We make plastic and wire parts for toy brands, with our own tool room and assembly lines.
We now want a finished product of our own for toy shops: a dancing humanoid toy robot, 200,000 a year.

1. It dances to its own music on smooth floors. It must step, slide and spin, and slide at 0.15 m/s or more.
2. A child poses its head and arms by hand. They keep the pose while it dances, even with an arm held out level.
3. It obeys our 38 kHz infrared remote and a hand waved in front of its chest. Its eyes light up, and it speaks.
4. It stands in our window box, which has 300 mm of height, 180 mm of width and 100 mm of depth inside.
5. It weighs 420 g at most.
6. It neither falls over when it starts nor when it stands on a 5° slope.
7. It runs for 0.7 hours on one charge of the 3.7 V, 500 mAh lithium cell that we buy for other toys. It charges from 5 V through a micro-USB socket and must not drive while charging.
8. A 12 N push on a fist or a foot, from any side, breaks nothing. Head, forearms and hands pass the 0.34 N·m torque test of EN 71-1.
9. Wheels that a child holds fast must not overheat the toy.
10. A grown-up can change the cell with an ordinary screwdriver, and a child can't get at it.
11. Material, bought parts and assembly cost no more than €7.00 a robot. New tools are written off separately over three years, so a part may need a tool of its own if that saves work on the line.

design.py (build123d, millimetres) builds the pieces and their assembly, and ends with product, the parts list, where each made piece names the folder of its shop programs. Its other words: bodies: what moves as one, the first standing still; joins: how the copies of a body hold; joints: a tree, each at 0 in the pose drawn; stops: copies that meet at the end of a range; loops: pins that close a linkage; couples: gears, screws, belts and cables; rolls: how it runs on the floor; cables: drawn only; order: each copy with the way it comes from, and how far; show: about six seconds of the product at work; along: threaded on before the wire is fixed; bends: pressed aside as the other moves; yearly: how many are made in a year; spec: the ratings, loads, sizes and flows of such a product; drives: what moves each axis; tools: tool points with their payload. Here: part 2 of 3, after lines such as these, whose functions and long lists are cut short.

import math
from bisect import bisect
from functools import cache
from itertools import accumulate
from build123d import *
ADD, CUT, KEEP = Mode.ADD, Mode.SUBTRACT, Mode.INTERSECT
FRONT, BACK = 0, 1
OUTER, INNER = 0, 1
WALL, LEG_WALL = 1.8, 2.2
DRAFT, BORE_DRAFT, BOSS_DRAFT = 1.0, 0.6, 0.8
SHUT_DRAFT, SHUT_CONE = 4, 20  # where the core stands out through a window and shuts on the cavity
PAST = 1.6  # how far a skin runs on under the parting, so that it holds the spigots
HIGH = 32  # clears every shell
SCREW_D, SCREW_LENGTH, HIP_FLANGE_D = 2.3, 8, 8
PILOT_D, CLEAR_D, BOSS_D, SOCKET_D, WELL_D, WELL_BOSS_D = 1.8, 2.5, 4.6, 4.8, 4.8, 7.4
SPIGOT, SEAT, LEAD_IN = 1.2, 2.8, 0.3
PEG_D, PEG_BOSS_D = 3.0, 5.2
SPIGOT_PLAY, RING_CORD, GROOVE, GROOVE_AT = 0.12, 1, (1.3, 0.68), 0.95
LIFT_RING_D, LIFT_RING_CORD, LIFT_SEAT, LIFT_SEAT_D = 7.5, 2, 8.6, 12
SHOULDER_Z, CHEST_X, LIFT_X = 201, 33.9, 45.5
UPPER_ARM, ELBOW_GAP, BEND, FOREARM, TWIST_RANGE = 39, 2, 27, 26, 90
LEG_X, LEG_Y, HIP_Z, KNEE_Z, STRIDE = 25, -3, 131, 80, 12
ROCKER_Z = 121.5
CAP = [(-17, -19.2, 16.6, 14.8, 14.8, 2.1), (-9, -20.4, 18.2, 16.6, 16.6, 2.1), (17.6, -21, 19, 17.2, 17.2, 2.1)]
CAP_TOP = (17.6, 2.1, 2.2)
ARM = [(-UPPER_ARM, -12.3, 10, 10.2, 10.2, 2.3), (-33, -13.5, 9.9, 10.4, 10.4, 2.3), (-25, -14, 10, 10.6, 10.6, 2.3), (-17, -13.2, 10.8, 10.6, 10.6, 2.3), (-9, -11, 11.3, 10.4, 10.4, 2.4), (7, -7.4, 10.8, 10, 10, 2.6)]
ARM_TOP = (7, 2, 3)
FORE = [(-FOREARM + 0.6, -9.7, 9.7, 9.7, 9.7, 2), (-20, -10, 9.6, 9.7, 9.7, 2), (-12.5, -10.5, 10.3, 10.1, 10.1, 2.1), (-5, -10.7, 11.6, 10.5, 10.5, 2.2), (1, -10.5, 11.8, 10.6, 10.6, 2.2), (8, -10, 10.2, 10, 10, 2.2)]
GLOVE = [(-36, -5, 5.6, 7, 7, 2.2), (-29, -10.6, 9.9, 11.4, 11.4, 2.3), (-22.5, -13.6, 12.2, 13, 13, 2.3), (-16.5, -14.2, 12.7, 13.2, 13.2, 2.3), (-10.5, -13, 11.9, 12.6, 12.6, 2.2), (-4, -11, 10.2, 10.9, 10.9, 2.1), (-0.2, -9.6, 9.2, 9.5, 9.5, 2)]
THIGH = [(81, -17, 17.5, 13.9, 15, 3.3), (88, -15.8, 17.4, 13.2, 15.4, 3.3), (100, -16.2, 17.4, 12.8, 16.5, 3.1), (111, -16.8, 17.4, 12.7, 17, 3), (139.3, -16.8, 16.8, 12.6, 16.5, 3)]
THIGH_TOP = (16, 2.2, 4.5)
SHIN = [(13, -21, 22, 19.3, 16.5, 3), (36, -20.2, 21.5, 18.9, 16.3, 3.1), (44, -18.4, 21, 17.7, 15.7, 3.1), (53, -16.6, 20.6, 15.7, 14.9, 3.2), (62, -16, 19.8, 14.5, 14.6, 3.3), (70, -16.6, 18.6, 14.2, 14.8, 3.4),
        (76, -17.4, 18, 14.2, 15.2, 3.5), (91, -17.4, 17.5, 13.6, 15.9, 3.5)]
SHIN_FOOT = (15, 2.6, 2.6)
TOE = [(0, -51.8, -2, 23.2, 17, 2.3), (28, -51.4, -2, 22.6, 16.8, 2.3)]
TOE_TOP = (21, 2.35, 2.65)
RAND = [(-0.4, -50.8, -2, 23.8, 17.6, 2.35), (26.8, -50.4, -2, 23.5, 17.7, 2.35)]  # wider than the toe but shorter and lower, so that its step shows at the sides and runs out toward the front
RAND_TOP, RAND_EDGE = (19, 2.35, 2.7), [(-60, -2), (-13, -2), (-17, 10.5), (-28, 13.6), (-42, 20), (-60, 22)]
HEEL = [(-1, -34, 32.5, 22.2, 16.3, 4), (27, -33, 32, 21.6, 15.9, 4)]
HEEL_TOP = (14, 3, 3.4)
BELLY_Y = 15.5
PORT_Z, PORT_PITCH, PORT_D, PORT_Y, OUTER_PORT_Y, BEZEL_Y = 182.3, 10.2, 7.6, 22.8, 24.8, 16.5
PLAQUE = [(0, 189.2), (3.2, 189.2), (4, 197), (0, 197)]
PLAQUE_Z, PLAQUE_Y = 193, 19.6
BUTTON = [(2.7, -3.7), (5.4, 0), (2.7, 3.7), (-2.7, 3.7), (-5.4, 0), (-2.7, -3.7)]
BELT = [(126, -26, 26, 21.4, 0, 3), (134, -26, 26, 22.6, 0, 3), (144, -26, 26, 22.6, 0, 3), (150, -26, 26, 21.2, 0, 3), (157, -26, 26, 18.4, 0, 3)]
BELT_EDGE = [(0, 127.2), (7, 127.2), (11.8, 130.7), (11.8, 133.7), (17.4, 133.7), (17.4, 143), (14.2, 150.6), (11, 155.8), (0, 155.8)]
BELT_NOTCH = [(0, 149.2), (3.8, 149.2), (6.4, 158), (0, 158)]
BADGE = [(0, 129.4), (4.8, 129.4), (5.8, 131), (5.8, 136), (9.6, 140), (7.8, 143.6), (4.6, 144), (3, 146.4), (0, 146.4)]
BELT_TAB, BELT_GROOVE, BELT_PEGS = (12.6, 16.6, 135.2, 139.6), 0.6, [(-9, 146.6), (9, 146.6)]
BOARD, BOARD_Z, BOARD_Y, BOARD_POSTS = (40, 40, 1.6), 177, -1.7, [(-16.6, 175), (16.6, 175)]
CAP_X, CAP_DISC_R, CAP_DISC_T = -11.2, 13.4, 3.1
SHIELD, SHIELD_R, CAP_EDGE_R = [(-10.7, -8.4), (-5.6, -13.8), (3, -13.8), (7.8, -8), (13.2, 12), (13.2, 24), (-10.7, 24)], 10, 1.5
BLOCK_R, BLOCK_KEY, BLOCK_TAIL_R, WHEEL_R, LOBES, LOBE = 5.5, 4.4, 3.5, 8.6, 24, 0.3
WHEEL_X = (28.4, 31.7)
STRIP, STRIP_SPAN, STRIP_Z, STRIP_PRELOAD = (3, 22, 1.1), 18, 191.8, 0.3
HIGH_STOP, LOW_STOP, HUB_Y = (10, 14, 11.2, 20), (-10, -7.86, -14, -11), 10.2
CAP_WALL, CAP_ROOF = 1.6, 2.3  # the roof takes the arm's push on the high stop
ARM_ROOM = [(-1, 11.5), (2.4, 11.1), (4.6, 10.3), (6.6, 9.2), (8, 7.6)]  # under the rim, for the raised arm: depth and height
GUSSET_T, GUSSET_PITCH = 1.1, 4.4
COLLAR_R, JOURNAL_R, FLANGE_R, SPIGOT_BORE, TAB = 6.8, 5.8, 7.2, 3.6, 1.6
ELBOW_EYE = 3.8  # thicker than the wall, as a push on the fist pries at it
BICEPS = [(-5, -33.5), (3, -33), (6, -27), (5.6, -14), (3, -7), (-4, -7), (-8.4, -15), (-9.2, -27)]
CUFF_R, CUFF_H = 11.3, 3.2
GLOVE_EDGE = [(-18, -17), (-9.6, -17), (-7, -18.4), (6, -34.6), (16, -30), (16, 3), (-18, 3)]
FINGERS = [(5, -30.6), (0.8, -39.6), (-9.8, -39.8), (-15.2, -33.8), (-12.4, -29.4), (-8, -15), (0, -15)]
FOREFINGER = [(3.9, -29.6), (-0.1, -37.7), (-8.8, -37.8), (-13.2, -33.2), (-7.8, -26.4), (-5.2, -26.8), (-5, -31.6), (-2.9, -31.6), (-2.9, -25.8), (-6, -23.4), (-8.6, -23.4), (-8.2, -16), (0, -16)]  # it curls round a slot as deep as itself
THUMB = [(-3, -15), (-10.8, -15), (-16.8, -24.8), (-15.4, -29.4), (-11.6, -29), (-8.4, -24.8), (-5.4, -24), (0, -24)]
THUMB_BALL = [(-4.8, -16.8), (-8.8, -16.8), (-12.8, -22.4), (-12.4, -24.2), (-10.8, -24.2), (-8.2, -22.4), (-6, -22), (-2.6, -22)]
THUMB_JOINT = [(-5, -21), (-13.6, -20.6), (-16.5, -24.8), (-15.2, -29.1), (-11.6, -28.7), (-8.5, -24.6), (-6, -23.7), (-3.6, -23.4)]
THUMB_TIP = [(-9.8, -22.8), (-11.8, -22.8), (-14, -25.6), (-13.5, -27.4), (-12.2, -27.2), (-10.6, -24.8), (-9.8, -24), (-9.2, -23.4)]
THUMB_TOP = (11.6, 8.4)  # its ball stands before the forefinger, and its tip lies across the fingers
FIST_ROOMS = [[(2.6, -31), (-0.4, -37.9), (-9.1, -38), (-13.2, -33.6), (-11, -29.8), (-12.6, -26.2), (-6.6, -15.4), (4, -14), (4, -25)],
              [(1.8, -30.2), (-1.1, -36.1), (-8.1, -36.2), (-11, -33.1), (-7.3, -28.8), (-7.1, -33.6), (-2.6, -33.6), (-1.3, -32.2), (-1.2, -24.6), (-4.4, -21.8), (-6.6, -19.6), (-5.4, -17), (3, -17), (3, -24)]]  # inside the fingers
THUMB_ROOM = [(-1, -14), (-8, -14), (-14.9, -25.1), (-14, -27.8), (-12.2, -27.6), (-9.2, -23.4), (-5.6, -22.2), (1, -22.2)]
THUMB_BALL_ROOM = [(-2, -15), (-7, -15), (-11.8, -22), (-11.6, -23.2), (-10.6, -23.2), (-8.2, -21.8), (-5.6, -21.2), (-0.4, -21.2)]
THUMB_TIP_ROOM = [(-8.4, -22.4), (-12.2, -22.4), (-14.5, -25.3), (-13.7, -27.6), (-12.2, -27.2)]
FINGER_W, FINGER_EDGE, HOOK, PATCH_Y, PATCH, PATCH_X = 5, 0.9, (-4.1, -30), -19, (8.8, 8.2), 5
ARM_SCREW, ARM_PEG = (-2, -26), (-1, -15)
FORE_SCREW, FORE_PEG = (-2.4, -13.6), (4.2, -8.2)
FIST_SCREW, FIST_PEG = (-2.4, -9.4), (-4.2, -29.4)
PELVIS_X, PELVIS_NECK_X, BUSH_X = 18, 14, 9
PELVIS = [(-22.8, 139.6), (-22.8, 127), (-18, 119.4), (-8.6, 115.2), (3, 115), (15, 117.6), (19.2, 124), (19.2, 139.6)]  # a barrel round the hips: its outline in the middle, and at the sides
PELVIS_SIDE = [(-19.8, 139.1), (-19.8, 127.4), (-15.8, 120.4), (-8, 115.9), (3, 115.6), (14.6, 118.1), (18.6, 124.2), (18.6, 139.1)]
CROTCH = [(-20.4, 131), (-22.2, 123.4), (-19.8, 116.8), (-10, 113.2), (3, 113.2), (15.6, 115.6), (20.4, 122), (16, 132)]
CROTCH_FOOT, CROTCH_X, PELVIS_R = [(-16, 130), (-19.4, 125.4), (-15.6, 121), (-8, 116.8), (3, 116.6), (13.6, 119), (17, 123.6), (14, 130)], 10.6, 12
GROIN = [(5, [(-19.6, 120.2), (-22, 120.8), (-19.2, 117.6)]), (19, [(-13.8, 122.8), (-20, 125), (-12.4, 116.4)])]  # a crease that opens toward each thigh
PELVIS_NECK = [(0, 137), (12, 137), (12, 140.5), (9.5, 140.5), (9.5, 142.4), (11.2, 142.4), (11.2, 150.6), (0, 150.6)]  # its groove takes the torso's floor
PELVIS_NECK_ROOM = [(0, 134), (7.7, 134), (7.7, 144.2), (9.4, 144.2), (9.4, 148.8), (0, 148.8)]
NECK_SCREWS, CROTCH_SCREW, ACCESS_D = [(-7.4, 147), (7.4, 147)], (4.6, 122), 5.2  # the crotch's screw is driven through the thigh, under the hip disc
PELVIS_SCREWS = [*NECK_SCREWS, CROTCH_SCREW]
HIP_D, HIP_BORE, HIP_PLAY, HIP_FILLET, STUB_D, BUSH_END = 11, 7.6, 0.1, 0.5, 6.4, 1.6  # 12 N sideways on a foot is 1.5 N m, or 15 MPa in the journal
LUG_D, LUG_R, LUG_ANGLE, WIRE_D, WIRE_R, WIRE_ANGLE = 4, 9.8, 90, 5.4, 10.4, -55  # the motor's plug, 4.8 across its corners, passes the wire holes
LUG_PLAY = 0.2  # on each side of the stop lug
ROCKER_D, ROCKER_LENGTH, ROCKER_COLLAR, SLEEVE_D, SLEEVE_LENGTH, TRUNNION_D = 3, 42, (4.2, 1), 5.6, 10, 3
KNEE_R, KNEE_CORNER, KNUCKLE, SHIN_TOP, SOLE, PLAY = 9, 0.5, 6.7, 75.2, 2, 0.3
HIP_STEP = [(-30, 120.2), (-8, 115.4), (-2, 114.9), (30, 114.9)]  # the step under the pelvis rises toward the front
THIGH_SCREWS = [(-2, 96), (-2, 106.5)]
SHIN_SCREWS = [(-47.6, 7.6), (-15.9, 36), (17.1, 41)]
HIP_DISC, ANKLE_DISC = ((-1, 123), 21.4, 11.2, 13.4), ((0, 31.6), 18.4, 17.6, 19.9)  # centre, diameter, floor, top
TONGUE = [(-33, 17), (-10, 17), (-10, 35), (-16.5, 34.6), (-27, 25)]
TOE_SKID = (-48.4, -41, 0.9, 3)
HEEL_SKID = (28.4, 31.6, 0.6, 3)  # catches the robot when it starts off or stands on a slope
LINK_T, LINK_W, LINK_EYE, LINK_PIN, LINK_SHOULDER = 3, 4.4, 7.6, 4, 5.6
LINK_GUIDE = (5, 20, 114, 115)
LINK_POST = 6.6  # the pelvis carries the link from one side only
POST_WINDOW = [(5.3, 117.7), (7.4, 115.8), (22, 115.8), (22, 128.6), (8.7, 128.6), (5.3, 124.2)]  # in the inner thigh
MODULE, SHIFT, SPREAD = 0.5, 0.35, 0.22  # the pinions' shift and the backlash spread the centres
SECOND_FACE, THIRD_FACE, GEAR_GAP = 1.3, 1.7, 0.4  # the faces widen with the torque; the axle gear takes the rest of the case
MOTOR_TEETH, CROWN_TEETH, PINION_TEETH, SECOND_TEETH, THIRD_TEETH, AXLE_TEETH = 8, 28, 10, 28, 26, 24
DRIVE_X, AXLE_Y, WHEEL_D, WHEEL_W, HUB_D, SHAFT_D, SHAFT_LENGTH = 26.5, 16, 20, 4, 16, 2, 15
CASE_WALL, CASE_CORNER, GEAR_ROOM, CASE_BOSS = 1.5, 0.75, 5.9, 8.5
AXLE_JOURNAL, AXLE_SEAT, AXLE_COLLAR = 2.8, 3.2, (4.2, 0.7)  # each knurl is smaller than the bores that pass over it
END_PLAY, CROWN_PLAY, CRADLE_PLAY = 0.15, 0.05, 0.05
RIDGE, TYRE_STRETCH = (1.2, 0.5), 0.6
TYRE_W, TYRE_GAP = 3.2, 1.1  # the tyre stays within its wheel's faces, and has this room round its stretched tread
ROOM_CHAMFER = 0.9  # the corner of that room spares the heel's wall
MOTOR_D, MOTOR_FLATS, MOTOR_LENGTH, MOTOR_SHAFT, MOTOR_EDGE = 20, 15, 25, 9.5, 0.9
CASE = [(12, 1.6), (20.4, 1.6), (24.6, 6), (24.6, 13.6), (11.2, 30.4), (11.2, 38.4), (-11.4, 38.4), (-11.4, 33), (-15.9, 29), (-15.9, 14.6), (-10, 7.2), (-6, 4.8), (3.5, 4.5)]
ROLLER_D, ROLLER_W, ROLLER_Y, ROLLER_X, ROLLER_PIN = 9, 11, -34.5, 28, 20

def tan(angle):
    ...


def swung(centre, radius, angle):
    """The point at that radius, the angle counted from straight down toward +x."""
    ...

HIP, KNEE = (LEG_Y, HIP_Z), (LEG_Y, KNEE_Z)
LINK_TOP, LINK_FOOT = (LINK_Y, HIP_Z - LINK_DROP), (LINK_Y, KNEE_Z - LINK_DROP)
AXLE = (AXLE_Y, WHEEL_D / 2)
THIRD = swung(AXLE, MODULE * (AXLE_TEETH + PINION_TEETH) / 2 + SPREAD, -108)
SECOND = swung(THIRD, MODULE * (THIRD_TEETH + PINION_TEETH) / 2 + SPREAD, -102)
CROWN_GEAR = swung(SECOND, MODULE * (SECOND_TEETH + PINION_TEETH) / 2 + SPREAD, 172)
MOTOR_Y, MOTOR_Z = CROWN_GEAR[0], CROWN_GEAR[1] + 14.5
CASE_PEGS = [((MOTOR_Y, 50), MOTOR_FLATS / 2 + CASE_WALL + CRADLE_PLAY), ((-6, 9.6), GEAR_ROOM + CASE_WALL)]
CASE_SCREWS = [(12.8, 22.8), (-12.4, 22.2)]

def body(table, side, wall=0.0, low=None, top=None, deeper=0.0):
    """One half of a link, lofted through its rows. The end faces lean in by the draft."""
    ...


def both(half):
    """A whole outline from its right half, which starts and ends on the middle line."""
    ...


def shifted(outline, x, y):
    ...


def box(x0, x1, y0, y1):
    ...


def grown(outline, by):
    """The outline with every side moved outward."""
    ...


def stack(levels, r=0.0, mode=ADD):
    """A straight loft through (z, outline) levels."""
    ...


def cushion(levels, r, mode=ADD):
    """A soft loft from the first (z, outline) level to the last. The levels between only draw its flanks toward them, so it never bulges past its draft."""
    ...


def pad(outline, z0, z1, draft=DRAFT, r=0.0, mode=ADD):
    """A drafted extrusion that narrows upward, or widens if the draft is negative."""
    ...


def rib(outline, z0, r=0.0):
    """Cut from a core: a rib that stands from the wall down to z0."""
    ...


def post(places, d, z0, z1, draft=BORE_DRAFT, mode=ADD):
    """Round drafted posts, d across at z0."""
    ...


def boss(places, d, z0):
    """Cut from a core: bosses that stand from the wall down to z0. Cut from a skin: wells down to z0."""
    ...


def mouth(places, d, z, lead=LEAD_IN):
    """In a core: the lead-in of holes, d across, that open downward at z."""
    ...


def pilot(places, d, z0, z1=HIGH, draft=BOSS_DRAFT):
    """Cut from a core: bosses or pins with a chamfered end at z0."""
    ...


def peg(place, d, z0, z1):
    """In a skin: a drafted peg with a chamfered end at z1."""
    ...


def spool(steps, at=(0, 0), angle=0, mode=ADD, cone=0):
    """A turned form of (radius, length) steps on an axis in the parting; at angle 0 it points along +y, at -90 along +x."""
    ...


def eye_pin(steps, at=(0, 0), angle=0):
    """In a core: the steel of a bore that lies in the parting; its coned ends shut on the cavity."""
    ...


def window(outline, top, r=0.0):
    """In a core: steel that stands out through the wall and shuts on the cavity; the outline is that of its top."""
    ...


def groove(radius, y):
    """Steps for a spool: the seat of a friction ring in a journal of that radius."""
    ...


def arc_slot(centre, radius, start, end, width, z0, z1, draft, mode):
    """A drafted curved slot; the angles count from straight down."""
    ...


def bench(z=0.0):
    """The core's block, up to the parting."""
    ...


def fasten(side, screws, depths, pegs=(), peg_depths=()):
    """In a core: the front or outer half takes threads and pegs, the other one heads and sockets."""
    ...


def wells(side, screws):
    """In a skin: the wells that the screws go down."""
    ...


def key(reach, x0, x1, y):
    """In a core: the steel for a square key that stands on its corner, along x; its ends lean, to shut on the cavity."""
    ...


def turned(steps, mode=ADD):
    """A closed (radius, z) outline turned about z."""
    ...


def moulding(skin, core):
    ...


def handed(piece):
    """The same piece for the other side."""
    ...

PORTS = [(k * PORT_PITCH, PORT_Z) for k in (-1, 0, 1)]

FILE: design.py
@cache
def belt_skin():
    with BuildPart() as skin:
        add(body(BELT, FRONT))
        with BuildPart(mode=CUT):  # notch in the top edge
            pad(both(BELT_NOTCH), 16, HIGH, -10)
            add(body(BELT, FRONT, 0.7), mode=CUT)
        with BuildPart():  # badge and the two buckle tabs
            stack([(21.6, grown(both(BADGE), 0.4)), (23.6, grown(both(BADGE), -0.6))], 0.6)
            for s in (-1, 1):
                pad(box(s * BELT_TAB[0], s * BELT_TAB[1], *BELT_TAB[2:]), 19, 23, 8)
            add(body(BELT, FRONT, -0.6), mode=KEEP)
        with BuildPart(mode=CUT):  # a groove round each tab
            for s in (-1, 1):
                pad(grown(box(s * BELT_TAB[0], s * 20, *BELT_TAB[2:]), BELT_GROOVE), 18, 24, -DRAFT)
                pad(box(s * BELT_TAB[0], s * 22, *BELT_TAB[2:]), 17, 25, mode=CUT)
            add(body(BELT, FRONT, 0.5), mode=CUT)
        pad(both(BELT_EDGE), BELLY_Y - 3, HIGH, r=0.7, mode=KEEP)
    return skin.part


@cache
def belt_core():
    with BuildPart() as core:
        add(body(BELT, FRONT, WALL))
        pad(grown(both(BELT_EDGE), -1.5), BELLY_Y - 3, HIGH, r=0.5, mode=KEEP)
        bench(BELLY_Y)
        boss(BELT_PEGS, PEG_D, BELLY_Y - 2.6)
    return core.part


@cache
def make_belt_plate():
    return moulding(belt_skin(), belt_core())


@cache
def make_plaque():
    outline = shifted(both(PLAQUE), 0, -PLAQUE_Z)
    with BuildPart() as plaque:
        stack([(0, outline), (1.6, grown(outline, -0.05)), (2.1, grown(outline, -0.55))], 1)
        post([(0, 0)], PEG_D - 0.06, -2.2, 0, -BORE_DRAFT)
    return plaque.part


@cache
def make_power_button():
    with BuildPart() as button:
        stack([(0, BUTTON), (4.2, grown(BUTTON, -0.08)), (4.9, grown(BUTTON, -0.8))], 0.8)
        pad(grown(BUTTON, 1), -1, 0, r=1)  # flange behind the wall
        pad(grown(BUTTON, -1.3), -1, 3.2, r=0.5, mode=CUT)
        post([(0, 0)], 2.4, PLUNGER_END - BOARD_Y - BUTTON_BACK, 3.3, -BORE_DRAFT)  # bears on the switch's plunger
    return button.part


@cache
def make_sensor_bezel():
    """Three black ports on one plate; behind it two sleeves keep the emitters' light from the receiver."""
    ports, rear = [(x, 0) for x, _ in PORTS], BEZEL_Y - 1.3 + BOARD_Y
    with BuildPart() as bezel:
        pad(box(-15.2, 15.2, -5.8, 5.8), 0, 1.3, r=2)
        post(ports[::2], 8.3, -rear, 0, -BORE_DRAFT)
        for places, face in ((ports[::2], OUTER_PORT_Y), (ports[1:2], PORT_Y)):
            front = face - BEZEL_Y + 1.3
            post(places, PORT_D, 1.3, front)
            post(places, 5.2, 0, front, -BORE_DRAFT, CUT)
            post(places, 5.2, front - 0.5, front, -35, CUT)
        post(ports[::2], 6.3, -rear, 0, BORE_DRAFT, CUT)
    return bezel.part


# ---------------------------------------------------------------- pelvis

LINK_FACE = LINK_T / 2 + 0.2
WIRE_HOLE = swung(HIP, WIRE_R, WIRE_ANGLE)


def hips(wall=0.0):
    """The barrel with its rounded sides, and the crotch that swells out of it."""
    middle, flank, crotch, foot = (grown(outline, -wall) for outline in (PELVIS, PELVIS_SIDE, CROTCH, CROTCH_FOOT))
    side, start = PELVIS_X - wall, wall / 4 - PAST
    cushion([(start, middle), (8, grown(middle, -0.3)), (side, flank), (side, grown(flank, -0.1)), (side, grown(flank, wall / 2 - 1.4))], PELVIS_R)
    stack([(x - wall, shifted(outline, 0.75 * wall, 0.6 * wall)) for x, outline in GROIN], 0.5, CUT)
    cushion([(start + 0.2, crotch), (5 - wall / 2, grown(crotch, -0.2)), (5.6 - wall / 2, grown(crotch, -0.4)), (CROTCH_X - wall / 2, foot)], PELVIS_R)


@cache
def pelvis_skin(side):
    with BuildPart() as skin:
        hips()
        pad(both(PELVIS_NECK), -PAST, PELVIS_NECK_X, BORE_DRAFT)
        post([LINK_TOP], LINK_POST, PELVIS_X - 2, LEG_X - LINK_FACE)
        post([LINK_TOP], LINK_PIN, LEG_X - LINK_FACE, LEG_X + LINK_FACE + 0.6)
        post([LINK_TOP], LINK_PIN - 0.1, LEG_X + LINK_FACE + 0.6, LEG_X + LINK_FACE + 1.2, 40)
        boss([HIP], STUB_D + 2 * HIP_PLAY, BUSH_X - 1)
        post([HIP], HIP_D, BUSH_X + BUSH_END, PELVIS_X + 1, -BORE_DRAFT, CUT)  # bush for the thigh's journal, drafted as that is
        post([HIP], HIP_D, PELVIS_X - HIP_FILLET - 0.1, PELVIS_X + 0.1, -45, CUT)
        swing = STRIDE - math.degrees(LUG_PLAY / LUG_R)  # the lug runs clear of the slot's sides, and meets its ends at full stride
        arc_slot(HIP, LUG_R, LUG_ANGLE - swing, LUG_ANGLE + swing, LUG_D + 2 * LUG_PLAY, PELVIS_X - 3, PELVIS_X + 1, -BORE_DRAFT, CUT)
        boss([WIRE_HOLE], WIRE_D, PELVIS_X - 4)
        pad(box(LEG_Y - 3.8, LEG_Y + 3.8, ROCKER_Z - ROCKER_D / 2 - 0.2, ROCKER_Z + ROCKER_D / 2 + 0.2), PELVIS_X - 3, PELVIS_X + 1, -BORE_DRAFT, 0.8, CUT)
        wells(side, PELVIS_SCREWS)
    return skin.part


@cache
def pelvis_core(side):
    with BuildPart() as core:
        hips(WALL)
        pad(both(PELVIS_NECK_ROOM), -1, PELVIS_NECK_X - WALL, BORE_DRAFT)
        window(box(-2.2, 2.2, 147.4, 151.6), 5)  # the motors' wires leave here
        levels = [(z, y, (PELVIS_X - z) * tan(SHUT_DRAFT)) for z, y in ((-1, 126.4), (7.1, 127), (12, 130.5), (12.3, 133.2), (PELVIS_X + 1, 133.7))]
        stack([(z, box(-24 - lean, 0.1 - BELLY_Y + lean, y, 141 + lean)) for z, y, lean in levels])  # room for the belt plate
        bench()
        boss([HIP], HIP_D + 3.4, BUSH_X)
        rib(box(LEG_Y - 4, LEG_Y + 4, HIP_Z + 4, HIP_Z + 9), PELVIS_NECK_X - WALL - 0.6)  # ties the bush to the roof
        rib(box(LEG_Y - 3.4, LEG_Y + 3.4, 113, ROCKER_Z - SLEEVE_D / 2 - 0.25), 0)  # the rocker's bearings
        rib(box(LEG_Y - 3.4, LEG_Y + 3.4, ROCKER_Z + SLEEVE_D / 2 + 0.25, HIP_Z - 4.6), 0)
        spool([(TRUNNION_D / 2 + 0.1, ROCKER_Z - 5), (TRUNNION_D / 2 + 0.1, ROCKER_Z + 6)], (LEG_Y, 0))
        post([LINK_TOP], 2, PELVIS_X - 3, LEG_X)
        for y, z in NECK_SCREWS:  # the bosses run into the corners
            rib(box(y, 1.6 * y, z - 3.4, z + 4), 0)
        rib(box(CROTCH_SCREW[0] - 2, CROTCH_SCREW[0] + 2, 113, CROTCH_SCREW[1]), 0)  # and into the floor
        fasten(side, PELVIS_SCREWS, [PELVIS_NECK_X - WALL] * 2 + [PELVIS_X - WALL])
    return core.part


@cache
def make_left_pelvis():
    return moulding(pelvis_skin(OUTER), pelvis_core(OUTER))


@cache
def make_right_pelvis():
    return handed(moulding(pelvis_skin(INNER), pelvis_core(INNER)))


# ---------------------------------------------------------------- arm

PIVOT_D = (BOSS_D, WELL_BOSS_D)
SPIGOT_END = 0.3 + 1.5  # play and flange beyond the eye


@cache
def cap_skin(side):
    with BuildPart() as skin:
        add(body(CAP, side, top=CAP_TOP))
        pad(SHIELD, -3, HIGH, r=SHIELD_R, mode=KEEP)
        dome = skin.faces().sort_by(SortBy.AREA).filter_by(GeomType.BSPLINE)[-1]
        fillet([edge for edge in dome.edges() if edge.center().Z > 0], CAP_EDGE_R)
        spool([(2, CAP_X - 0.1), (CAP_DISC_R - 0.6, CAP_X + 0.15), (CAP_DISC_R, CAP_X + 0.9), (CAP_DISC_R, LOW_STOP[1] + 0.2)], angle=-90)
        wells(side, [(0, 0)])
    return skin.part


@cache
def cap_core(side):
    with BuildPart() as core:
        *flanks, (roof, *crown) = CAP
        add(body([*flanks, (roof + CAP_WALL - CAP_ROOF, *crown)], side, CAP_WALL, top=CAP_TOP))
        pad(box(CAP_X + CAP_DISC_T - 0.2, 30, -15.4, 30), -3, HIGH, SHUT_DRAFT, mode=KEEP)  # under the disc and the shield the core shuts on the cavity
        spool([(BLOCK_R + 0.3, CAP_X + 2.24), (BLOCK_R + 0.3, CAP_X + CAP_DISC_T + 1)], angle=-90)  # room for the block's flange
        stack([(z, box(7, 15 - z / 10, z / 10, y)) for z, y in ARM_ROOM])
        key(BLOCK_KEY + 0.04, CAP_X - 1, CAP_X + 3, 0)
        bench()
        boss([(0, 0)], (BOSS_D + 2.6, LIFT_SEAT_D)[side], HUB_Y)
        for at in (-GUSSET_PITCH / 2, GUSSET_PITCH / 2):  # gussets brace the pivot's boss when the arm is forced against a stop
            rib(box(CAP_X, 0, at - GUSSET_T / 2, at + GUSSET_T / 2), HUB_Y + 0.3)
            rib(box(at - GUSSET_T / 2, at + GUSSET_T / 2, 0, 20), HUB_Y + 0.3)
        for stop, draft in ((HIGH_STOP, BORE_DRAFT), (LOW_STOP, SHUT_DRAFT)):  # the arm's flanks land on these, and the upper one blunts the cap's edge
            pad(box(*stop), 0, HIGH, -draft, mode=CUT)
        fasten(side, [(0, 0)], [15])
    return core.part


def turned_box(x0, x1, y0, y1, angle):
    return [tuple(Vector(u, v).rotate(Axis.Z, angle))[:2] for u, v in box(x0, x1, y0, y1)]


def spigot(side, neck, eye, angle=0):
    """In a skin: collar, journal and flange on which the link turns in the one before it, and its stop tab."""
    end = neck + eye + SPIGOT_END
    spool([(COLLAR_R, -1.5), (COLLAR_R, neck - 0.15), (JOURNAL_R, neck - 0.05), *groove(JOURNAL_R, neck + GROOVE_AT),
           (JOURNAL_R, end - 1.5), (FLANGE_R, end - 1.38), (FLANGE_R, end - 0.2), (SPIGOT_BORE - 0.5, end)], angle=angle)
    if side == BACK:
        pad(turned_box(-TAB, TAB, end - 1, end + 2.2, angle), 2, FLANGE_R - 0.3)


def socket(side, y, eye):
    """In a core: the eye that closes round the next link's spigot, and the rib that its tab meets."""
    eye_pin([(JOURNAL_R + SPIGOT_PLAY, y - 1), (JOURNAL_R + SPIGOT_PLAY, y + eye + 1.2)])
    if side == FRONT:
        rib(box(-15, 15, y + eye + SPIGOT_END + 0.4, y + eye + SPIGOT_END + 1.8), TAB)


@cache
def arm_skin(side):
    with BuildPart() as skin:
        add(body(ARM, side, top=ARM_TOP))
        with BuildPart():  # biceps
            stack([(1, grown(BICEPS, 2.75)), (6, grown(BICEPS, 2.6)), (12, grown(BICEPS, -2.2))], 6)
            add(body(ARM, side, -0.9, top=ARM_TOP), mode=KEEP)
        if side == BACK:  # a flat seat for the friction ring
            post([(0, 0)], LIFT_SEAT_D - 0.2, 3, LIFT_SEAT + 0.5, DRAFT)
            boss([(0, 0)], LIFT_SEAT_D + 0.5, LIFT_SEAT)
        boss([(0, 0)], PIVOT_D[side] + 2 * SPIGOT_PLAY, (-SPIGOT, 0)[side])  # the eye for the cap's boss
        wells(side, [ARM_SCREW])
    return skin.part

@cache
def arm_core(side):
    with BuildPart() as core:
        add(body(ARM, side, WALL, top=ARM_TOP))
        pad(box(-30, 30, ELBOW_EYE - UPPER_ARM, 30), -3, HIGH, BORE_DRAFT, mode=KEEP)
        bench()
        socket(side, -UPPER_ARM, ELBOW_EYE)
        if side == BACK:
            boss([(0, 0)], LIFT_SEAT_D + 2.6, LIFT_SEAT - 1.6)
        fasten(side, [ARM_SCREW], [9.4], [ARM_PEG], [9.4])
    return core.part


@cache
def forearm_skin(side):
    with BuildPart() as skin:
        add(body(FORE, side))
        pad(turned_box(-40, 40, -50, 0, BEND), -3, HIGH, mode=KEEP)
        spool([(JOURNAL_R - 1, 0), (CUFF_R - 0.9, 0.2), (CUFF_R - 0.25, 0.55), (CUFF_R, 1.2), (CUFF_R, CUFF_H - 1.1), (CUFF_R - 0.25, CUFF_H - 0.45), (CUFF_R - 0.9, CUFF_H - 0.1), (8, CUFF_H + 0.1)], (0, -FOREARM))
        spigot(side, ELBOW_GAP, ELBOW_EYE, BEND)
        wells(side, [FORE_SCREW])
    return skin.part


@cache
def forearm_core(side):
    with BuildPart() as core:
        add(body(FORE, side, WALL))
        pad(turned_box(-40, 40, -50, -WALL, BEND), -3, HIGH, mode=KEEP)
        eye_pin([(SPIGOT_BORE, -3), (SPIGOT_BORE, 10)], angle=BEND)
        spool([(JOURNAL_R - 1, WALL), (FLANGE_R + 0.3, WALL + 0.15), (FLANGE_R + 0.3, 4)], (0, -FOREARM))
        bench()
        socket(side, -FOREARM, WALL)
        fasten(side, [FORE_SCREW], [7.8], [FORE_PEG], [7.4])
    return core.part


def finger(outline, z0, z1):
    """A finger seen from its side, with a rounded edge."""
    flank = grown(outline, (z0 - z1) * tan(DRAFT))
    cushion([(z0, outline), (z1 - 1.5, grown(outline, (z0 - z1 + 1.5) * tan(DRAFT))), (z1 - 0.8, flank), (z1, flank), (z1, grown(outline, -FINGER_EDGE))], 1.4)


def thumb(side, wall=0.0):
    """The front half has the thumb's ball, and the back half its tapering tip."""
    root, top = THUMB_ROOM if wall else THUMB, THUMB_TOP[side] - wall
    if side == FRONT:
        cushion([(-1.2, root), (0.6 * top, grown(root, -0.15)), (0.8 * top, grown(root, -0.25)), (top, grown(root, -0.35)), (top, THUMB_BALL_ROOM if wall else THUMB_BALL)], 2)
    elif wall:
        pad(THUMB_TIP_ROOM, -1.2, top - 0.4, 2, 0.8)
    else:
        cushion([(-1.2, root), (2.6, grown(root, -0.1)), (4, THUMB_JOINT), (top, grown(THUMB_JOINT, -0.1)), (top, THUMB_TIP)], 2)


def patch_oval(less=0.0):
    with BuildSketch(mode=Mode.PRIVATE) as oval:
        with Locations((0, PATCH_Y)):
            Ellipse(PATCH[0] - less, PATCH[1] - less)
    return oval.sketch


@cache
def fist_skin(side):
    with BuildPart() as skin:
        add(body(GLOVE, side))
        pad(GLOVE_EDGE, -3, HIGH, 2, 1, KEEP)
        finger(FINGERS, -PAST, FINGER_W)
        finger(FOREFINGER, -0.8, 2 * FINGER_W)
        thumb(side)
        spigot(side, 0, WALL)
        wells(side, [FIST_SCREW])
    return skin.part


@cache
def fist_core(side):
    with BuildPart() as core:
        add(body(GLOVE, side, WALL))
        pad(grown(GLOVE_EDGE, -WALL), -3, HIGH, 2, 1, KEEP)
        for k, (room, top) in enumerate(zip(FIST_ROOMS, (FINGER_W, 2 * FINGER_W - 0.3))):
            pad(room, -1 + 0.2 * k, top - 1.7, r=0.8)
        thumb(side, WALL + 0.2)
        eye_pin([(SPIGOT_BORE, -3), (SPIGOT_BORE, 8)])
        with BuildPart():  # window for the patch
            extrude(patch_oval().moved(Pos(PATCH_X + 0.6, 0, 0) * Rot(0, 90, 0)), 10)
            pad(box(0, PATCH_X + 9.6, -40, 0), -3, 12, SHUT_DRAFT, mode=KEEP)
        bench()
        rib(box(PATCH_X - 1.7, PATCH_X - 0.2, PATCH_Y - 3.6, PATCH_Y + 3.6), 0)  # holds the patch's peg
        spool([(PEG_D / 2 + 0.08, PATCH_X - 3), (PEG_D / 2 + 0.08, PATCH_X + 1)], (0, PATCH_Y), -90)
        fasten(side, [FIST_SCREW], [10.2], [FIST_PEG], [FINGER_W - 1.7])
    return core.part


PATCH_ROWS = [(y, -depth - 0.2, depth + 0.2, x1 + 0.35, 0, n) for y, _, x1, depth, _, n in GLOVE]


@cache
def patch_skin():
    with BuildPart() as skin:
        add(body(PATCH_ROWS, FRONT))
        extrude(patch_oval(0.1), 16, mode=KEEP)
    return skin.part


@cache
def patch_core():
    with BuildPart() as core:
        add(body(PATCH_ROWS, FRONT, WALL - 0.2))
        pad(box(-PATCH[0] - 2, PATCH[0] + 2, PATCH_Y - PATCH[1] - 2.4, PATCH_Y + PATCH[1] + 2.4), -3, HIGH, SHUT_DRAFT, mode=KEEP)  # round the patch the core shuts on the cavity
        bench()
        boss([(0, PATCH_Y)], PEG_D + 1, PATCH_X)
        post([(0, PATCH_Y)], PEG_D - 0.05, PATCH_X - 2.2, PATCH_X, -BORE_DRAFT, CUT)
    return core.part


@cache
def make_hand_patch():
    return moulding(patch_skin(), patch_core())


@cache
def make_shoulder_block():
    """Its tail and journal turn in the torso, a friction ring lies in its groove, its square keys it in the cap, and its wheel clicks over the strip."""
    inner, outer = WHEEL_X
    neck, flange = LIFT_X + CAP_X - 0.2, LIFT_X + CAP_X + 2.35
    with BuildPart(mode=Mode.PRIVATE) as block_:
        turned([(0, -3), (BLOCK_TAIL_R - 0.4, -3), (BLOCK_TAIL_R, -2.6), (BLOCK_TAIL_R + 0.03, 0), (WHEEL_R, 0), (WHEEL_R, outer - inner - 0.3), (JOURNAL_R, outer - inner - 0.1),
                *groove(JOURNAL_R, CHEST_X - GROOVE_AT - inner), (JOURNAL_R, neck - inner + 0.05), (0, neck - inner + 0.15)])
        post([swung((0, 0), WHEEL_R + 1 - LOBE, k * 360 / LOBES) for k in range(LOBES)], 2, 0, outer - inner, 0, CUT)
        pad([swung((0, 0), BLOCK_KEY, a) for a in range(0, 360, 90)], neck - inner - 1, flange - inner + 0.5, 0)
        turned([(0, flange - inner - 0.1), (BLOCK_R, flange - inner + 0.12), (BLOCK_R, flange - inner + 1.1), (0, flange - inner + 1.1)])
        post([(0, 0)], 4, -3, flange - inner - 0.4, mode=CUT)
    return block_.part


@cache
def make_detent_strip():
    """A leaf on two supports; its nose is drawn into the wheel by its preload."""
    wide, long, thick = STRIP
    nose = SHOULDER_Z - WHEEL_R + LOBE + STRIP_PRELOAD - STRIP_Z
    with BuildPart() as strip:
        with BuildSketch():
            leaf = Rectangle(long, thick, align=(Align.CENTER, Align.MAX))
            chamfer(leaf.vertices(), LEAD_IN)
            with Locations((0, nose - 0.85)):
                Circle(0.85)
            Polygon((-1.3, 0), (1.3, 0), (0.7, nose - 0.6), (-0.7, nose - 0.6), align=None)
        extrude(amount=wide)
    return strip.part


# ---------------------------------------------------------------- leg

DRIVE_OFFSET = (DRIVE_X - LEG_X, LEG_X - DRIVE_X)
ROLLER_OFFSET = (ROLLER_X - LEG_X, LEG_X - ROLLER_X)
STUB_END = LEG_X - BUSH_X + 0.2
JOURNAL_END = LEG_X - BUSH_X - BUSH_END - 0.3


def hip_step(wall=0.0):
    """Cut from the inner thigh: the room that the pelvis takes."""
    corners = lambda z: [(z - wall * 0.65, KNUCKLE - wall), (145, KNUCKLE - wall), (145, 25), (z - 7.4 - wall * 1.4, 25)]
    add(Solid.make_loft([Wire.make_polygon([(y, *corner) for corner in corners(z)]) for y, z in HIP_STEP], ruled=True), mode=CUT)


def disc_seat(size):
    at, d, floor, _ = size
    post([at], d + 0.2, floor, HIGH, -DRAFT, CUT)


def disc_backing(size):
    """In a core: the wall behind a disc's seat, and the hole for its peg."""
    at, d, floor, _ = size
    boss([at], d + 2.6, floor - 1.6)
    post([at], 2 * PEG_D + 0.12, floor - 3, floor + 0.5)


@cache
def thigh_skin(side):
    with BuildPart() as skin:
        add(body(THIGH, side, top=THIGH_TOP))
        with BuildPart(mode=CUT) as room:  # for the shin's cheek
            post([KNEE], 2 * (KNEE_R + PLAY), KNUCKLE, HIGH, -DRAFT)
            fillet(room.edges().sort_by(Axis.Z)[0], KNEE_CORNER)
        post([KNEE], 2 * KNEE_R, -1.2, KNUCKLE, DRAFT)
        boss([KNEE], PIVOT_D[side] + 0.45, 3)
        post([KNEE], PIVOT_D[side] + 0.45, KNUCKLE - 0.5, KNUCKLE + 0.1, -45, CUT)
        if side == OUTER:
            disc_seat(HIP_DISC)
        else:
            hip_step()
            peg(HIP, HIP_D - HIP_PLAY, KNUCKLE - 0.5, JOURNAL_END)  # journal, the stub that the flange screw seats on, and the stop lug
            post([HIP], HIP_D + 2 * HIP_FILLET, KNUCKLE - 0.1, KNUCKLE + HIP_FILLET + 0.1, 45)
            peg(HIP, STUB_D, JOURNAL_END - 0.5, STUB_END)
            post([HIP], PILOT_D - 0.14, STUB_END - SCREW_LENGTH - 1.5, STUB_END, -0.5, CUT)
            peg(swung(HIP, LUG_R, LUG_ANGLE), LUG_D, KNUCKLE - 0.5, KNUCKLE + 2.6)
        wells(side, THIGH_SCREWS)
    return skin.part


def hip_tube(side):
    """In a core: the journal runs on through the thigh as a ribbed tube, and the outer half's pilot enters it, so that both walls carry the leg."""
    boss([HIP], (HIP_BORE + 1.8, HIP_D - HIP_PLAY)[side], 0)
    half = (0.6, 2.5)[side]
    rib(box(LEG_Y - half, LEG_Y + half, HIP_Z + 3, HIP_Z + 10), 0)
    rib(box(-20, 20, HIP_Z + 0.4, HIP_Z + 1.6), 0)
    if side == INNER:
        post([HIP], HIP_BORE, -1, JOURNAL_END - 1.8)
        mouth([HIP], HIP_BORE, 0)
        post([HIP], BOSS_D - 0.2, STUB_END - SCREW_LENGTH - 0.6, JOURNAL_END, -BORE_DRAFT, CUT)
    else:
        pilot([HIP], HIP_BORE - 0.2, -SPIGOT, 1)
        post([HIP], HIP_BORE - 2.6, -SPIGOT - 0.5, 2)
        post([HIP], HIP_BORE - 2.7, 2, HIP_DISC[2] - 1.6)


@cache
def thigh_core(side):
    with BuildPart() as core:
        add(body(THIGH, side, WALL, top=THIGH_TOP))
        post([KNEE], 2 * (KNEE_R + PLAY + WALL), KNUCKLE - WALL, HIGH, -DRAFT, CUT)
        with BuildPart() as knuckle:
            post([KNEE], 2 * (KNEE_R - WALL), -1, KNUCKLE - WALL, DRAFT)
            fillet(knuckle.edges().sort_by(Axis.Z)[-1], WALL / 2)
        if side == INNER:
            hip_step(WALL)
            fillet([edge for edge in core.edges(Select.LAST).filter_by(GeomType.BSPLINE) if edge.center().Z > KNUCKLE and edge.center().Y < HIP_STEP[-1][1]], WALL / 2)
            window(POST_WINDOW, KNUCKLE + 1)  # for the pelvis's pin
            pad(box(LEG_Y - ROCKER_D / 2 - 0.25, LEG_Y + ROCKER_D / 2 + 0.25, ROCKER_Z - 2.4, ROCKER_Z + 2.2), 3, KNUCKLE + 1, BORE_DRAFT, 0.8)
            post([WIRE_HOLE], WIRE_D + 0.1, 3, KNUCKLE + 1)
            post([CROTCH_SCREW], ACCESS_D, 3, KNUCKLE + 1)
        else:
            disc_backing(HIP_DISC)
            post([CROTCH_SCREW], ACCESS_D, HIP_DISC[2] - 3, HIP_DISC[2] + 0.5)
            pad(box(HIP_DISC[0][0], CROTCH_SCREW[0], CROTCH_SCREW[1] - 1.4, CROTCH_SCREW[1] + 2), HIP_DISC[2] - 3, HIP_DISC[2] + 0.5)  # runs into the hole for the disc's peg
            rib(box(*LINK_GUIDE), LINK_FACE)  # keeps the link on the pelvis's pin and in line with its window
            window(box(10, 22, 116, 128.8), LINK_FACE + 0.3)  # windows for the link
        pad(box(6.3, 22, 78, 88), -1, LINK_FACE + 0.3)
        pad([(LEG_Y - 10, KNEE_Z - 7.6), (LEG_Y - 2, KNEE_Z - 12), (LEG_Y + 3, KNEE_Z - 11), (LEG_Y + 1, KNEE_Z - 4), (LEG_Y - 4, KNEE_Z - 3)], -1, 1.5)  # for the wires
        bench()
        hip_tube(side)
        fasten(side, THIGH_SCREWS, [10.8, 10.8])
    return core.part


def lower_leg(side, wall):
    """Shin, heel, toe cap and tongue, between the sole and the deck with its round cheek."""
    with BuildPart(mode=Mode.PRIVATE) as leg:
        add(body(SHIN, side, wall, low=SHIN_FOOT))
        add(body(HEEL, side, wall, top=HEEL_TOP, deeper=0.3))
        add(body(TOE, side, wall, top=TOE_TOP, deeper=0.6))
        if not wall:
            with BuildPart():
                pad(RAND_EDGE, -1.9, HIGH, r=4)
                add(body(RAND, side, top=RAND_TOP, deeper=0.6), mode=KEEP)
        wide = (15, 10.6)[side] - wall
        stack([(-0.7, grown(TONGUE, -wall)), (wide - 0.8, grown(TONGUE, -wall - 0.7)), (wide, grown(TONGUE, -wall - 1.4))])
        with BuildPart(mode=KEEP):
            pad(box(-60, 40, SOLE + wall, SHIN_TOP - wall), -3, HIGH, BORE_DRAFT)
            post([KNEE], 2 * (KNEE_R - wall), -3, HIGH)
            pad(box(LEG_Y - 5.4, LEG_Y + 5.4, KNEE_Z - KNEE_R - 1, KNEE_Z - 3), -3, HIGH, BORE_DRAFT)
    return leg.part


@cache
def shin_skin(side):
    with BuildPart() as skin:
        add(lower_leg(side, 0))
        for skid in (TOE_SKID, HEEL_SKID):
            pad(box(*skid), -1, ROLLER_W / 2 + ROLLER_OFFSET[side], r=0.5)
        if side == OUTER:
            disc_seat(ANKLE_DISC)
        wells(side, SHIN_SCREWS + [KNEE])
    return skin.part


@cache
def shin_core(side):
    with BuildPart() as core:
        add(lower_leg(side, LEG_WALL))
        post([KNEE], 2 * KNEE_R + 1.9, -1, KNUCKLE + PLAY, SHUT_DRAFT)
        window(box(LEG_Y - 8.5, LEG_Y + 8.5, KNEE_Z - KNEE_R, SHIN_TOP + 1), KNUCKLE + PLAY)
        window(box(5, 22, LINK_FOOT[1] - 1, SHIN_TOP + 1), LINK_FACE + 0.3)  # for the link
        wheel_face = CASE_BOSS + WHEEL_W + 0.9 + DRIVE_OFFSET[side]
        window(box(3.3, AXLE_Y + 9.1, -2, 5), wheel_face)  # windows in the sole and room for the wheels
        with BuildPart() as room:
            post([AXLE], WHEEL_D + TYRE_STRETCH + 2 * TYRE_GAP, -1, wheel_face, DRAFT)
            chamfer(room.edges().sort_by(Axis.Z)[-1], ROOM_CHAMFER)
        roller_face = ROLLER_W / 2 + PLAY + ROLLER_OFFSET[side]
        window(box(ROLLER_Y - 4.85, ROLLER_Y + 4.85, 0, 5.4), roller_face)
        bench()
        if side == OUTER:
            disc_backing(ANKLE_DISC)
        boss([LINK_FOOT], LINK_SHOULDER, LINK_FACE)
        pilot([LINK_FOOT], LINK_PIN - 0.05, 0, LINK_FACE, BORE_DRAFT)
        post([LINK_FOOT], 2, -1, 9)
        for (place, face), depth in zip(CASE_PEGS, ((14.2, 19.6), (13, 14))[side]):  # posts that hold the gear case
            boss([place], PEG_BOSS_D + 0.2, face + DRIVE_OFFSET[side])
            post([place], PEG_D + 0.22, face + DRIVE_OFFSET[side] - 0.5, depth)
            mouth([place], PEG_D + 0.22, face + DRIVE_OFFSET[side])
        roller = [(ROLLER_Y, ROLLER_D / 2)]
        boss(roller, BOSS_D, roller_face)
        post(roller, SHAFT_D + 0.15, roller_face - 0.5, ROLLER_PIN / 2 + 0.2 + ROLLER_OFFSET[side])
        mouth(roller, SHAFT_D + 0.15, roller_face, 0.5)
        post(roller, 1.5, roller_face, (20, 14.4)[side])
        toe_y, toe_z = SHIN_SCREWS[0]
        rib(box(toe_y - 6, toe_y + 2, SOLE, toe_z), 0)  # the toe's boss runs into the corner
        fasten(side, SHIN_SCREWS + [KNEE], [8, 11, 10, 11.6])
    return core.part


def disc(size):
    """A blue side disc with a raised rim and boss, on a hollow peg."""
    _, d, floor, top = size
    high = top - floor
    with BuildPart() as piece:
        turned([(0, 0), (d / 2, 0), (d / 2 - 0.05, high - 0.7), (d / 2 - 0.8, high), (d / 2 - 2.6, high), (d / 2 - 3.2, high - 0.5), (4.4, high - 0.5), (3.8, high), (0, high)])
        post([(0, 0)], 2 * PEG_D - 0.06, -2.6, 0, -BORE_DRAFT)
        post([(0, 0)], PEG_D + 0.4, -2.6, 0, DRAFT, CUT)
    return piece.part


@cache
def make_hip_disc():
    return disc(HIP_DISC)


@cache
def make_ankle_disc():
    return disc(ANKLE_DISC)


@cache
def make_leg_link():
    """As long as the thigh, so that the sole stays level."""
    eyes = [(0, 0), (0, HIP_Z - KNEE_Z)]
    with BuildPart() as link:
        with BuildSketch():
            Rectangle(LINK_W, eyes[1][1], align=(Align.CENTER, Align.MIN))
            with Locations(*eyes):
                Circle(LINK_EYE / 2)
                Circle(LINK_PIN / 2 + 0.12, mode=CUT)
        extrude(amount=LINK_T / 2, both=True)
    return link.part


# The halves of the limbs: each of the other side is the mirror image.


@cache
def make_left_cap_front():
    return moulding(cap_skin(FRONT), cap_core(FRONT))


@cache
def make_right_cap_front():
    return handed(make_left_cap_front())


@cache
def make_right_cap_back():
    return moulding(cap_skin(BACK), cap_core(BACK))


@cache
def make_left_cap_back():
    return handed(make_right_cap_back())


@cache
def make_left_arm_front():
    return moulding(arm_skin(FRONT), arm_core(FRONT))


@cache
def make_right_arm_front():
    return handed(make_left_arm_front())


@cache
def make_right_arm_back():
    return moulding(arm_skin(BACK), arm_core(BACK))


@cache
def make_left_arm_back():
    return handed(make_right_arm_back())


@cache
def make_left_forearm_front():
    return moulding(forearm_skin(FRONT), forearm_core(FRONT))


@cache
def make_right_forearm_front():
    return handed(make_left_forearm_front())


@cache
def make_right_forearm_back():
    return moulding(forearm_skin(BACK), forearm_core(BACK))


@cache
def make_left_forearm_back():
    return handed(make_right_forearm_back())


@cache
def make_left_fist_front():
    return moulding(fist_skin(FRONT), fist_core(FRONT))


@cache
def make_right_fist_front():
    return handed(make_left_fist_front())


@cache
def make_right_fist_back():
    return moulding(fist_skin(BACK), fist_core(BACK))


@cache
def make_left_fist_back():
    return handed(make_right_fist_back())


@cache
def make_left_thigh_outer():
    return moulding(thigh_skin(OUTER), thigh_core(OUTER))


@cache
def make_right_thigh_outer():
    return handed(make_left_thigh_outer())


@cache
def make_right_thigh_inner():
    return moulding(thigh_skin(INNER), thigh_core(INNER))


@cache
def make_left_thigh_inner():
    return handed(make_right_thigh_inner())


@cache
def make_left_shin_outer():
    return moulding(shin_skin(OUTER), shin_core(OUTER))


@cache
def make_right_shin_outer():
    return handed(make_left_shin_outer())


@cache
def make_right_shin_inner():
    return moulding(shin_skin(INNER), shin_core(INNER))


@cache
def make_left_shin_inner():
    return handed(make_right_shin_inner())


# ---------------------------------------------------------------- drive

CROWN_PITCH = -MODULE * (MOTOR_TEETH / 2 + SHIFT)  # the crown's pitch plane, from the motor's axis
CROWN_TIP = CROWN_PITCH + 0.95 * MODULE  # the contact ratio is 1.27, and 1.2 with the crown on its thrust post and the motor across its cradle
CROWN_BACK = CROWN_PITCH - 1.25 * MODULE - 1.3
SECOND_Z = -1.3
THIRD_Z = SECOND_Z + SECOND_FACE + GEAR_GAP
AXLE_Z = THIRD_Z + THIRD_FACE + GEAR_GAP
GEAR_END = GEAR_ROOM - 0.3
WHEEL_Z = CASE_BOSS + 0.3
GEAR_BORE = SHAFT_D + 0.08
COLLAR_Z = GEAR_END - AXLE_COLLAR[1]


def cradle(wall, z0):
    """The motor's pocket, or with wall its outside: it takes the can by its flats."""
    levels = ((z0, 0.2, 0.2), (3.4 + wall / 3, 0.1, 0.14), (MOTOR_FLATS / 2 + CRADLE_PLAY + wall, -2.3 - wall / 2, 0.08))
    stack([(z, box(MOTOR_Y - MOTOR_D / 2 - wall - side, MOTOR_Y + MOTOR_D / 2 + wall + side, MOTOR_Z - wall - end, MOTOR_Z + MOTOR_LENGTH + wall + end)) for z, side, end in levels])


@cache
def case_skin(side):
    with BuildPart() as skin:
        pad(CASE, -PAST, GEAR_ROOM + CASE_WALL, r=2.8)
        fillet(skin.edges().group_by(Axis.Z)[-1], CASE_WALL + CASE_CORNER)
        cradle(CASE_WALL, -1.3)
        post([THIRD, SECOND, CROWN_GEAR, *(CASE_SCREWS if side == FRONT else [])], BOSS_D, GEAR_ROOM + 1, CASE_BOSS + 0.1)
        post([AXLE], AXLE_JOURNAL + 3, GEAR_ROOM + 1, WHEEL_Z - END_PLAY)
        for place, face in CASE_PEGS:
            peg(place, PEG_D, face - 0.5, face + 2.2)
        wells(side, CASE_SCREWS)
    return skin.part


@cache
def case_core(side):
    with BuildPart() as core:
        pad(grown(CASE, -CASE_WALL), -1, GEAR_ROOM, r=1.3)
        fillet(core.edges().group_by(Axis.Z)[-1], CASE_CORNER)
        with BuildPart() as pocket:  # rounded where the can is
            cradle(0, -1)
            fillet([edge for edge in pocket.edges() if edge.center().Y < MOTOR_Z and edge.center().Z > 0], CASE_CORNER)
        eye_pin([(3.1, MOTOR_Z - 3), (3.1, MOTOR_Z + 1), (5.1, MOTOR_Z + 2), (5.1, MOTOR_Z + MOTOR_LENGTH + 3)], (MOTOR_Y, 0))
        window(box(MOTOR_Y - 8.7, MOTOR_Y + 8.7, MOTOR_Z + MOTOR_LENGTH - 1, MOTOR_Z + MOTOR_LENGTH + 2.5), 1.4)  # for the motor's tags
        post([AXLE], AXLE_JOURNAL + 0.2, GEAR_ROOM - 0.5, CASE_BOSS + 1)
        mouth([AXLE], AXLE_JOURNAL + 0.2, GEAR_ROOM)
        bench()
        if side == FRONT:  # the shafts stand upright in long bosses, and each gear rides on a post: the crown's takes the thrust behind the mesh, the others stand clear of the wheel below
            faces = [-CROWN_BACK + CROWN_PLAY, -CROWN_BACK + GEAR_GAP, -SECOND_Z + GEAR_GAP]
            for place, face in ((swung(CROWN_GEAR, 6.6, 180), faces[0]), (swung(SECOND, 2.8, 0), END_PLAY - SECOND_Z), (swung(THIRD, 2.8, 78), END_PLAY - THIRD_Z)):
                boss([place], 2.2, face)
        else:  # the lid's bosses keep the gears down
            faces = [THIRD_Z + 2 * CROWN_PLAY, AXLE_Z + END_PLAY, GEAR_END + END_PLAY]
        roots = [(at, BOSS_D) for at, face in zip((CROWN_GEAR, SECOND, THIRD), faces) if face < GEAR_ROOM - CASE_CORNER]
        for at, d in roots + [(at, (BOSS_D, WELL_BOSS_D)[side]) for at in CASE_SCREWS]:  # the bosses flare into the wall
            post([at], d - 0.1, GEAR_ROOM - CASE_CORNER, GEAR_ROOM + 0.1, -45, CUT)
        for at, face in zip((CROWN_GEAR, SECOND, THIRD), faces):
            boss([at], BOSS_D, face)
            post([at], SHAFT_D + 0.04 + 2 * (SHAFT_LENGTH / 2 - face) * tan(0.5), face - 0.1, SHAFT_LENGTH / 2 + END_PLAY, 0.5)
            mouth([at], SHAFT_D + 0.1, face, (LEAD_IN, 0.5)[side])
        fasten(side, CASE_SCREWS, [6.6, 6.6])
    return core.part


@cache
def make_gear_case():
    return handed(moulding(case_skin(FRONT), case_core(FRONT)))


@cache
def make_gear_case_lid():
    return moulding(case_skin(BACK), case_core(BACK))


def teeth(count, z0, z1):
    """Involute teeth of 20 degrees; those of the pinions are shifted out."""
    pinion = count <= PINION_TEETH
    shift, pressure, pitch = SHIFT if pinion else 0, math.radians(20), MODULE * count / 2
    base, tip, root = pitch * math.cos(pressure), pitch + MODULE * (shift + (0.9 if count == PINION_TEETH else 0.95 if pinion else 1.1)), pitch - MODULE * (1.25 - shift)
    involute = lambda a: math.tan(a) - a
    half = (math.pi / 2 + 2 * shift * math.tan(pressure)) / count + involute(pressure)
    flank = [(r, half - involute(math.acos(min(base / r, 1)))) for r in (root, (root + 2 * tip) / 3 if pinion else (max(root, base) + tip) / 2, tip)]
    with BuildSketch(Plane.XY.offset(z0), mode=Mode.PRIVATE) as sketch:
        with BuildLine():
            at = lambda k, r, a: (r * math.cos(2 * math.pi * k / count + a), r * math.sin(2 * math.pi * k / count + a))
            for k in range(count):
                rising, falling = [at(k, r, -a) for r, a in flank], [at(k, r, a) for r, a in flank[::-1]]
                ThreePointArc(*rising)
                Line(rising[-1], falling[0])
                ThreePointArc(*falling)
                Line(falling[-1], at(k + 1, root, -flank[0][1]))
        make_face()
    extrude(sketch.sketch, z1 - z0, dir=(0, 0, 1))


def shaft_bore(z0, z1):
    """The double gears run loose on their shafts."""
    r = GEAR_BORE / 2
    turned([(0, z0), (r + 0.2, z0), (r, z0 + 0.3), (r, z1), (0, z1)], CUT)

@cache
def make_crown_gear():
    pitch, root = MODULE * CROWN_TEETH / 2, CROWN_PITCH - 1.25 * MODULE
    with BuildPart() as gear:
        post([(0, 0)], 2 * pitch + 1.8, CROWN_BACK, root, 0)
        with BuildPart(mode=Mode.PRIVATE) as tooth:
            with BuildSketch(Plane.YZ.offset(pitch - 0.2)):
                half, top = math.pi * MODULE / 4 - 0.11, CROWN_TIP
                Polygon(*[(s * (half - (z - CROWN_PITCH) * tan(22)), z) for s, z in ((-1, root - 0.1), (1, root - 0.1), (1, top), (-1, top))], align=None)
            extrude(amount=1)
        with PolarLocations(0, CROWN_TEETH):
            add(tooth.part)
        teeth(PINION_TEETH, root, THIRD_Z)
        shaft_bore(CROWN_BACK, THIRD_Z)
    return gear.part


def double_gear(count, z, face, end):
    with BuildPart() as gear:
        teeth(count, z, z + face)
        teeth(PINION_TEETH, z + face, end)
        shaft_bore(z, end)
    return gear.part


@cache
def make_second_gear():
    return double_gear(SECOND_TEETH, SECOND_Z, SECOND_FACE, AXLE_Z)


@cache
def make_third_gear():
    return double_gear(THIRD_TEETH, THIRD_Z, THIRD_FACE, GEAR_END)


@cache
def make_axle_gear():
    """Pressed on up to the axle's collar, which lies in its recess."""
    r, recess = AXLE_SEAT / 2 - 0.03, AXLE_COLLAR[0] / 2 + 0.2
    with BuildPart() as gear:
        teeth(AXLE_TEETH, AXLE_Z, GEAR_END)
        turned([(0, AXLE_Z), (r, AXLE_Z), (r, COLLAR_Z - LEAD_IN), (r + 0.2, COLLAR_Z), (recess, COLLAR_Z), (recess, GEAR_END), (0, GEAR_END)], CUT)
    return gear.part


def stepped(end, steps, chamfered):
    """The outline of a pin from -end to end: (diameter, up to z) for each step."""
    starts = [-end, *(z for _, z in steps[:-1])]
    side = [point for (d, z), start in zip(steps, starts) for point in ((d / 2, start), (d / 2, z))]
    r0, r1 = side[0][0], side[-1][0]
    return [(0, -end), (r0 - chamfered, -end), (r0, chamfered - end), *side[1:-1], (r1, end - chamfered), (r1 - chamfered, end), (0, end)]


AXLE_END, ROCKER_END = WHEEL_Z + WHEEL_W, ROCKER_LENGTH / 2
SHAFT_OUTLINE = stepped(SHAFT_LENGTH / 2, [(SHAFT_D, SHAFT_LENGTH / 2)], 0.2)
AXLE_OUTLINE = stepped(AXLE_END, [(SHAFT_D, -WHEEL_Z), (AXLE_JOURNAL, AXLE_Z), (AXLE_SEAT, COLLAR_Z), (AXLE_COLLAR[0], GEAR_END), (AXLE_JOURNAL, WHEEL_Z), (SHAFT_D, AXLE_END)], 0.2)
ROCKER_OUTLINE = stepped(ROCKER_END, [(ROCKER_D, SLEEVE_LENGTH / 2), (ROCKER_COLLAR[0], SLEEVE_LENGTH / 2 + ROCKER_COLLAR[1]), (ROCKER_D, ROCKER_END)], LEAD_IN)


def pin(outline):
    with BuildPart() as piece:
        turned(outline)
    return piece.part


@cache
def make_gear_shaft():
    """Plain; it stands still, shut in between case and lid."""
    return pin(SHAFT_OUTLINE)


@cache
def make_axle():
    """Knurled under its gear and both wheels; each of them is pressed up to a shoulder."""
    return pin(AXLE_OUTLINE)


@cache
def make_wheel():
    """The same either way round; the ridge keeps the tyre on."""
    r, w, bore, (wide, high) = HUB_D / 2, WHEEL_W / 2, SHAFT_D / 2 - 0.02, RIDGE
    right = [(bore + 0.02, w - 0.3), (bore + 0.2, w), (2.4, w), (2.45, 0.7), (r - 1.4, 0.7), (r - 1.35, w), (r - 0.3, w), (r - 0.02, w - 0.3), (r, wide / 2), (r + high - 0.1, wide / 2 - 0.1)]
    with BuildPart() as wheel:
        turned([(bore, 0), *right, (r + high, 0), *[(x, -z) for x, z in right[::-1]]])
    return wheel.part


@cache
def make_tyre():
    """Drawn with its free bore, and stretched on to the wheel; its tread is ridged."""
    bore, (wide, high) = (HUB_D - TYRE_STRETCH) / 2, RIDGE
    with BuildPart() as tyre:
        with BuildSketch():
            Circle(WHEEL_D / 2)
            Circle(bore, mode=CUT)
            with PolarLocations(WHEEL_D / 2 + 0.2, 24, 7.5):
                Circle(0.6, mode=CUT)
        extrude(amount=TYRE_W / 2, both=True)
        turned([(bore - 1, -wide), (HUB_D / 2 + high, -wide / 2), (HUB_D / 2 + high, wide / 2), (bore - 1, wide)], CUT)
    return tyre.part


@cache
def make_toe_roller():
    r, w = ROLLER_D / 2, ROLLER_W / 2
    right = [(SHAFT_D / 2 + 0.17, w), (2.15, w), (2.25, 0.8), (3.35, 0.8), (3.45, w), (r - 0.4, w), (r - 0.1, w - 0.4)]
    with BuildPart() as roller:
        turned([(SHAFT_D / 2 + 0.1, 0), *right, (r, 0), *[(x, -z) for x, z in right[::-1]]])
    return roller.part


@cache
def make_rocker_bar():
    """Knurled in the middle, where its sleeve is pressed up to a collar, and hardened: it alone keeps both legs from being pushed the same way."""
    return pin(ROCKER_OUTLINE)


@cache
def make_rocker_sleeve():
    r, w, bore = SLEEVE_D / 2, SLEEVE_LENGTH / 2, ROCKER_D / 2 - 0.02
    with BuildPart() as sleeve:
        turned([(0, -w), (r - 0.1, -w), (r, 0), (r - 0.1, w), (0, w)])
        spool([(TRUNNION_D / 2 - 0.3, -4.7), (TRUNNION_D / 2, -4.4), (TRUNNION_D / 2, 4.4), (TRUNNION_D / 2 - 0.3, 4.7)])
        turned([(0, -w), (bore + 0.25, -w), (bore, 0.4 - w), (bore, w - 0.4), (bore + 0.25, w), (0, w)], CUT)
    return sleeve.part
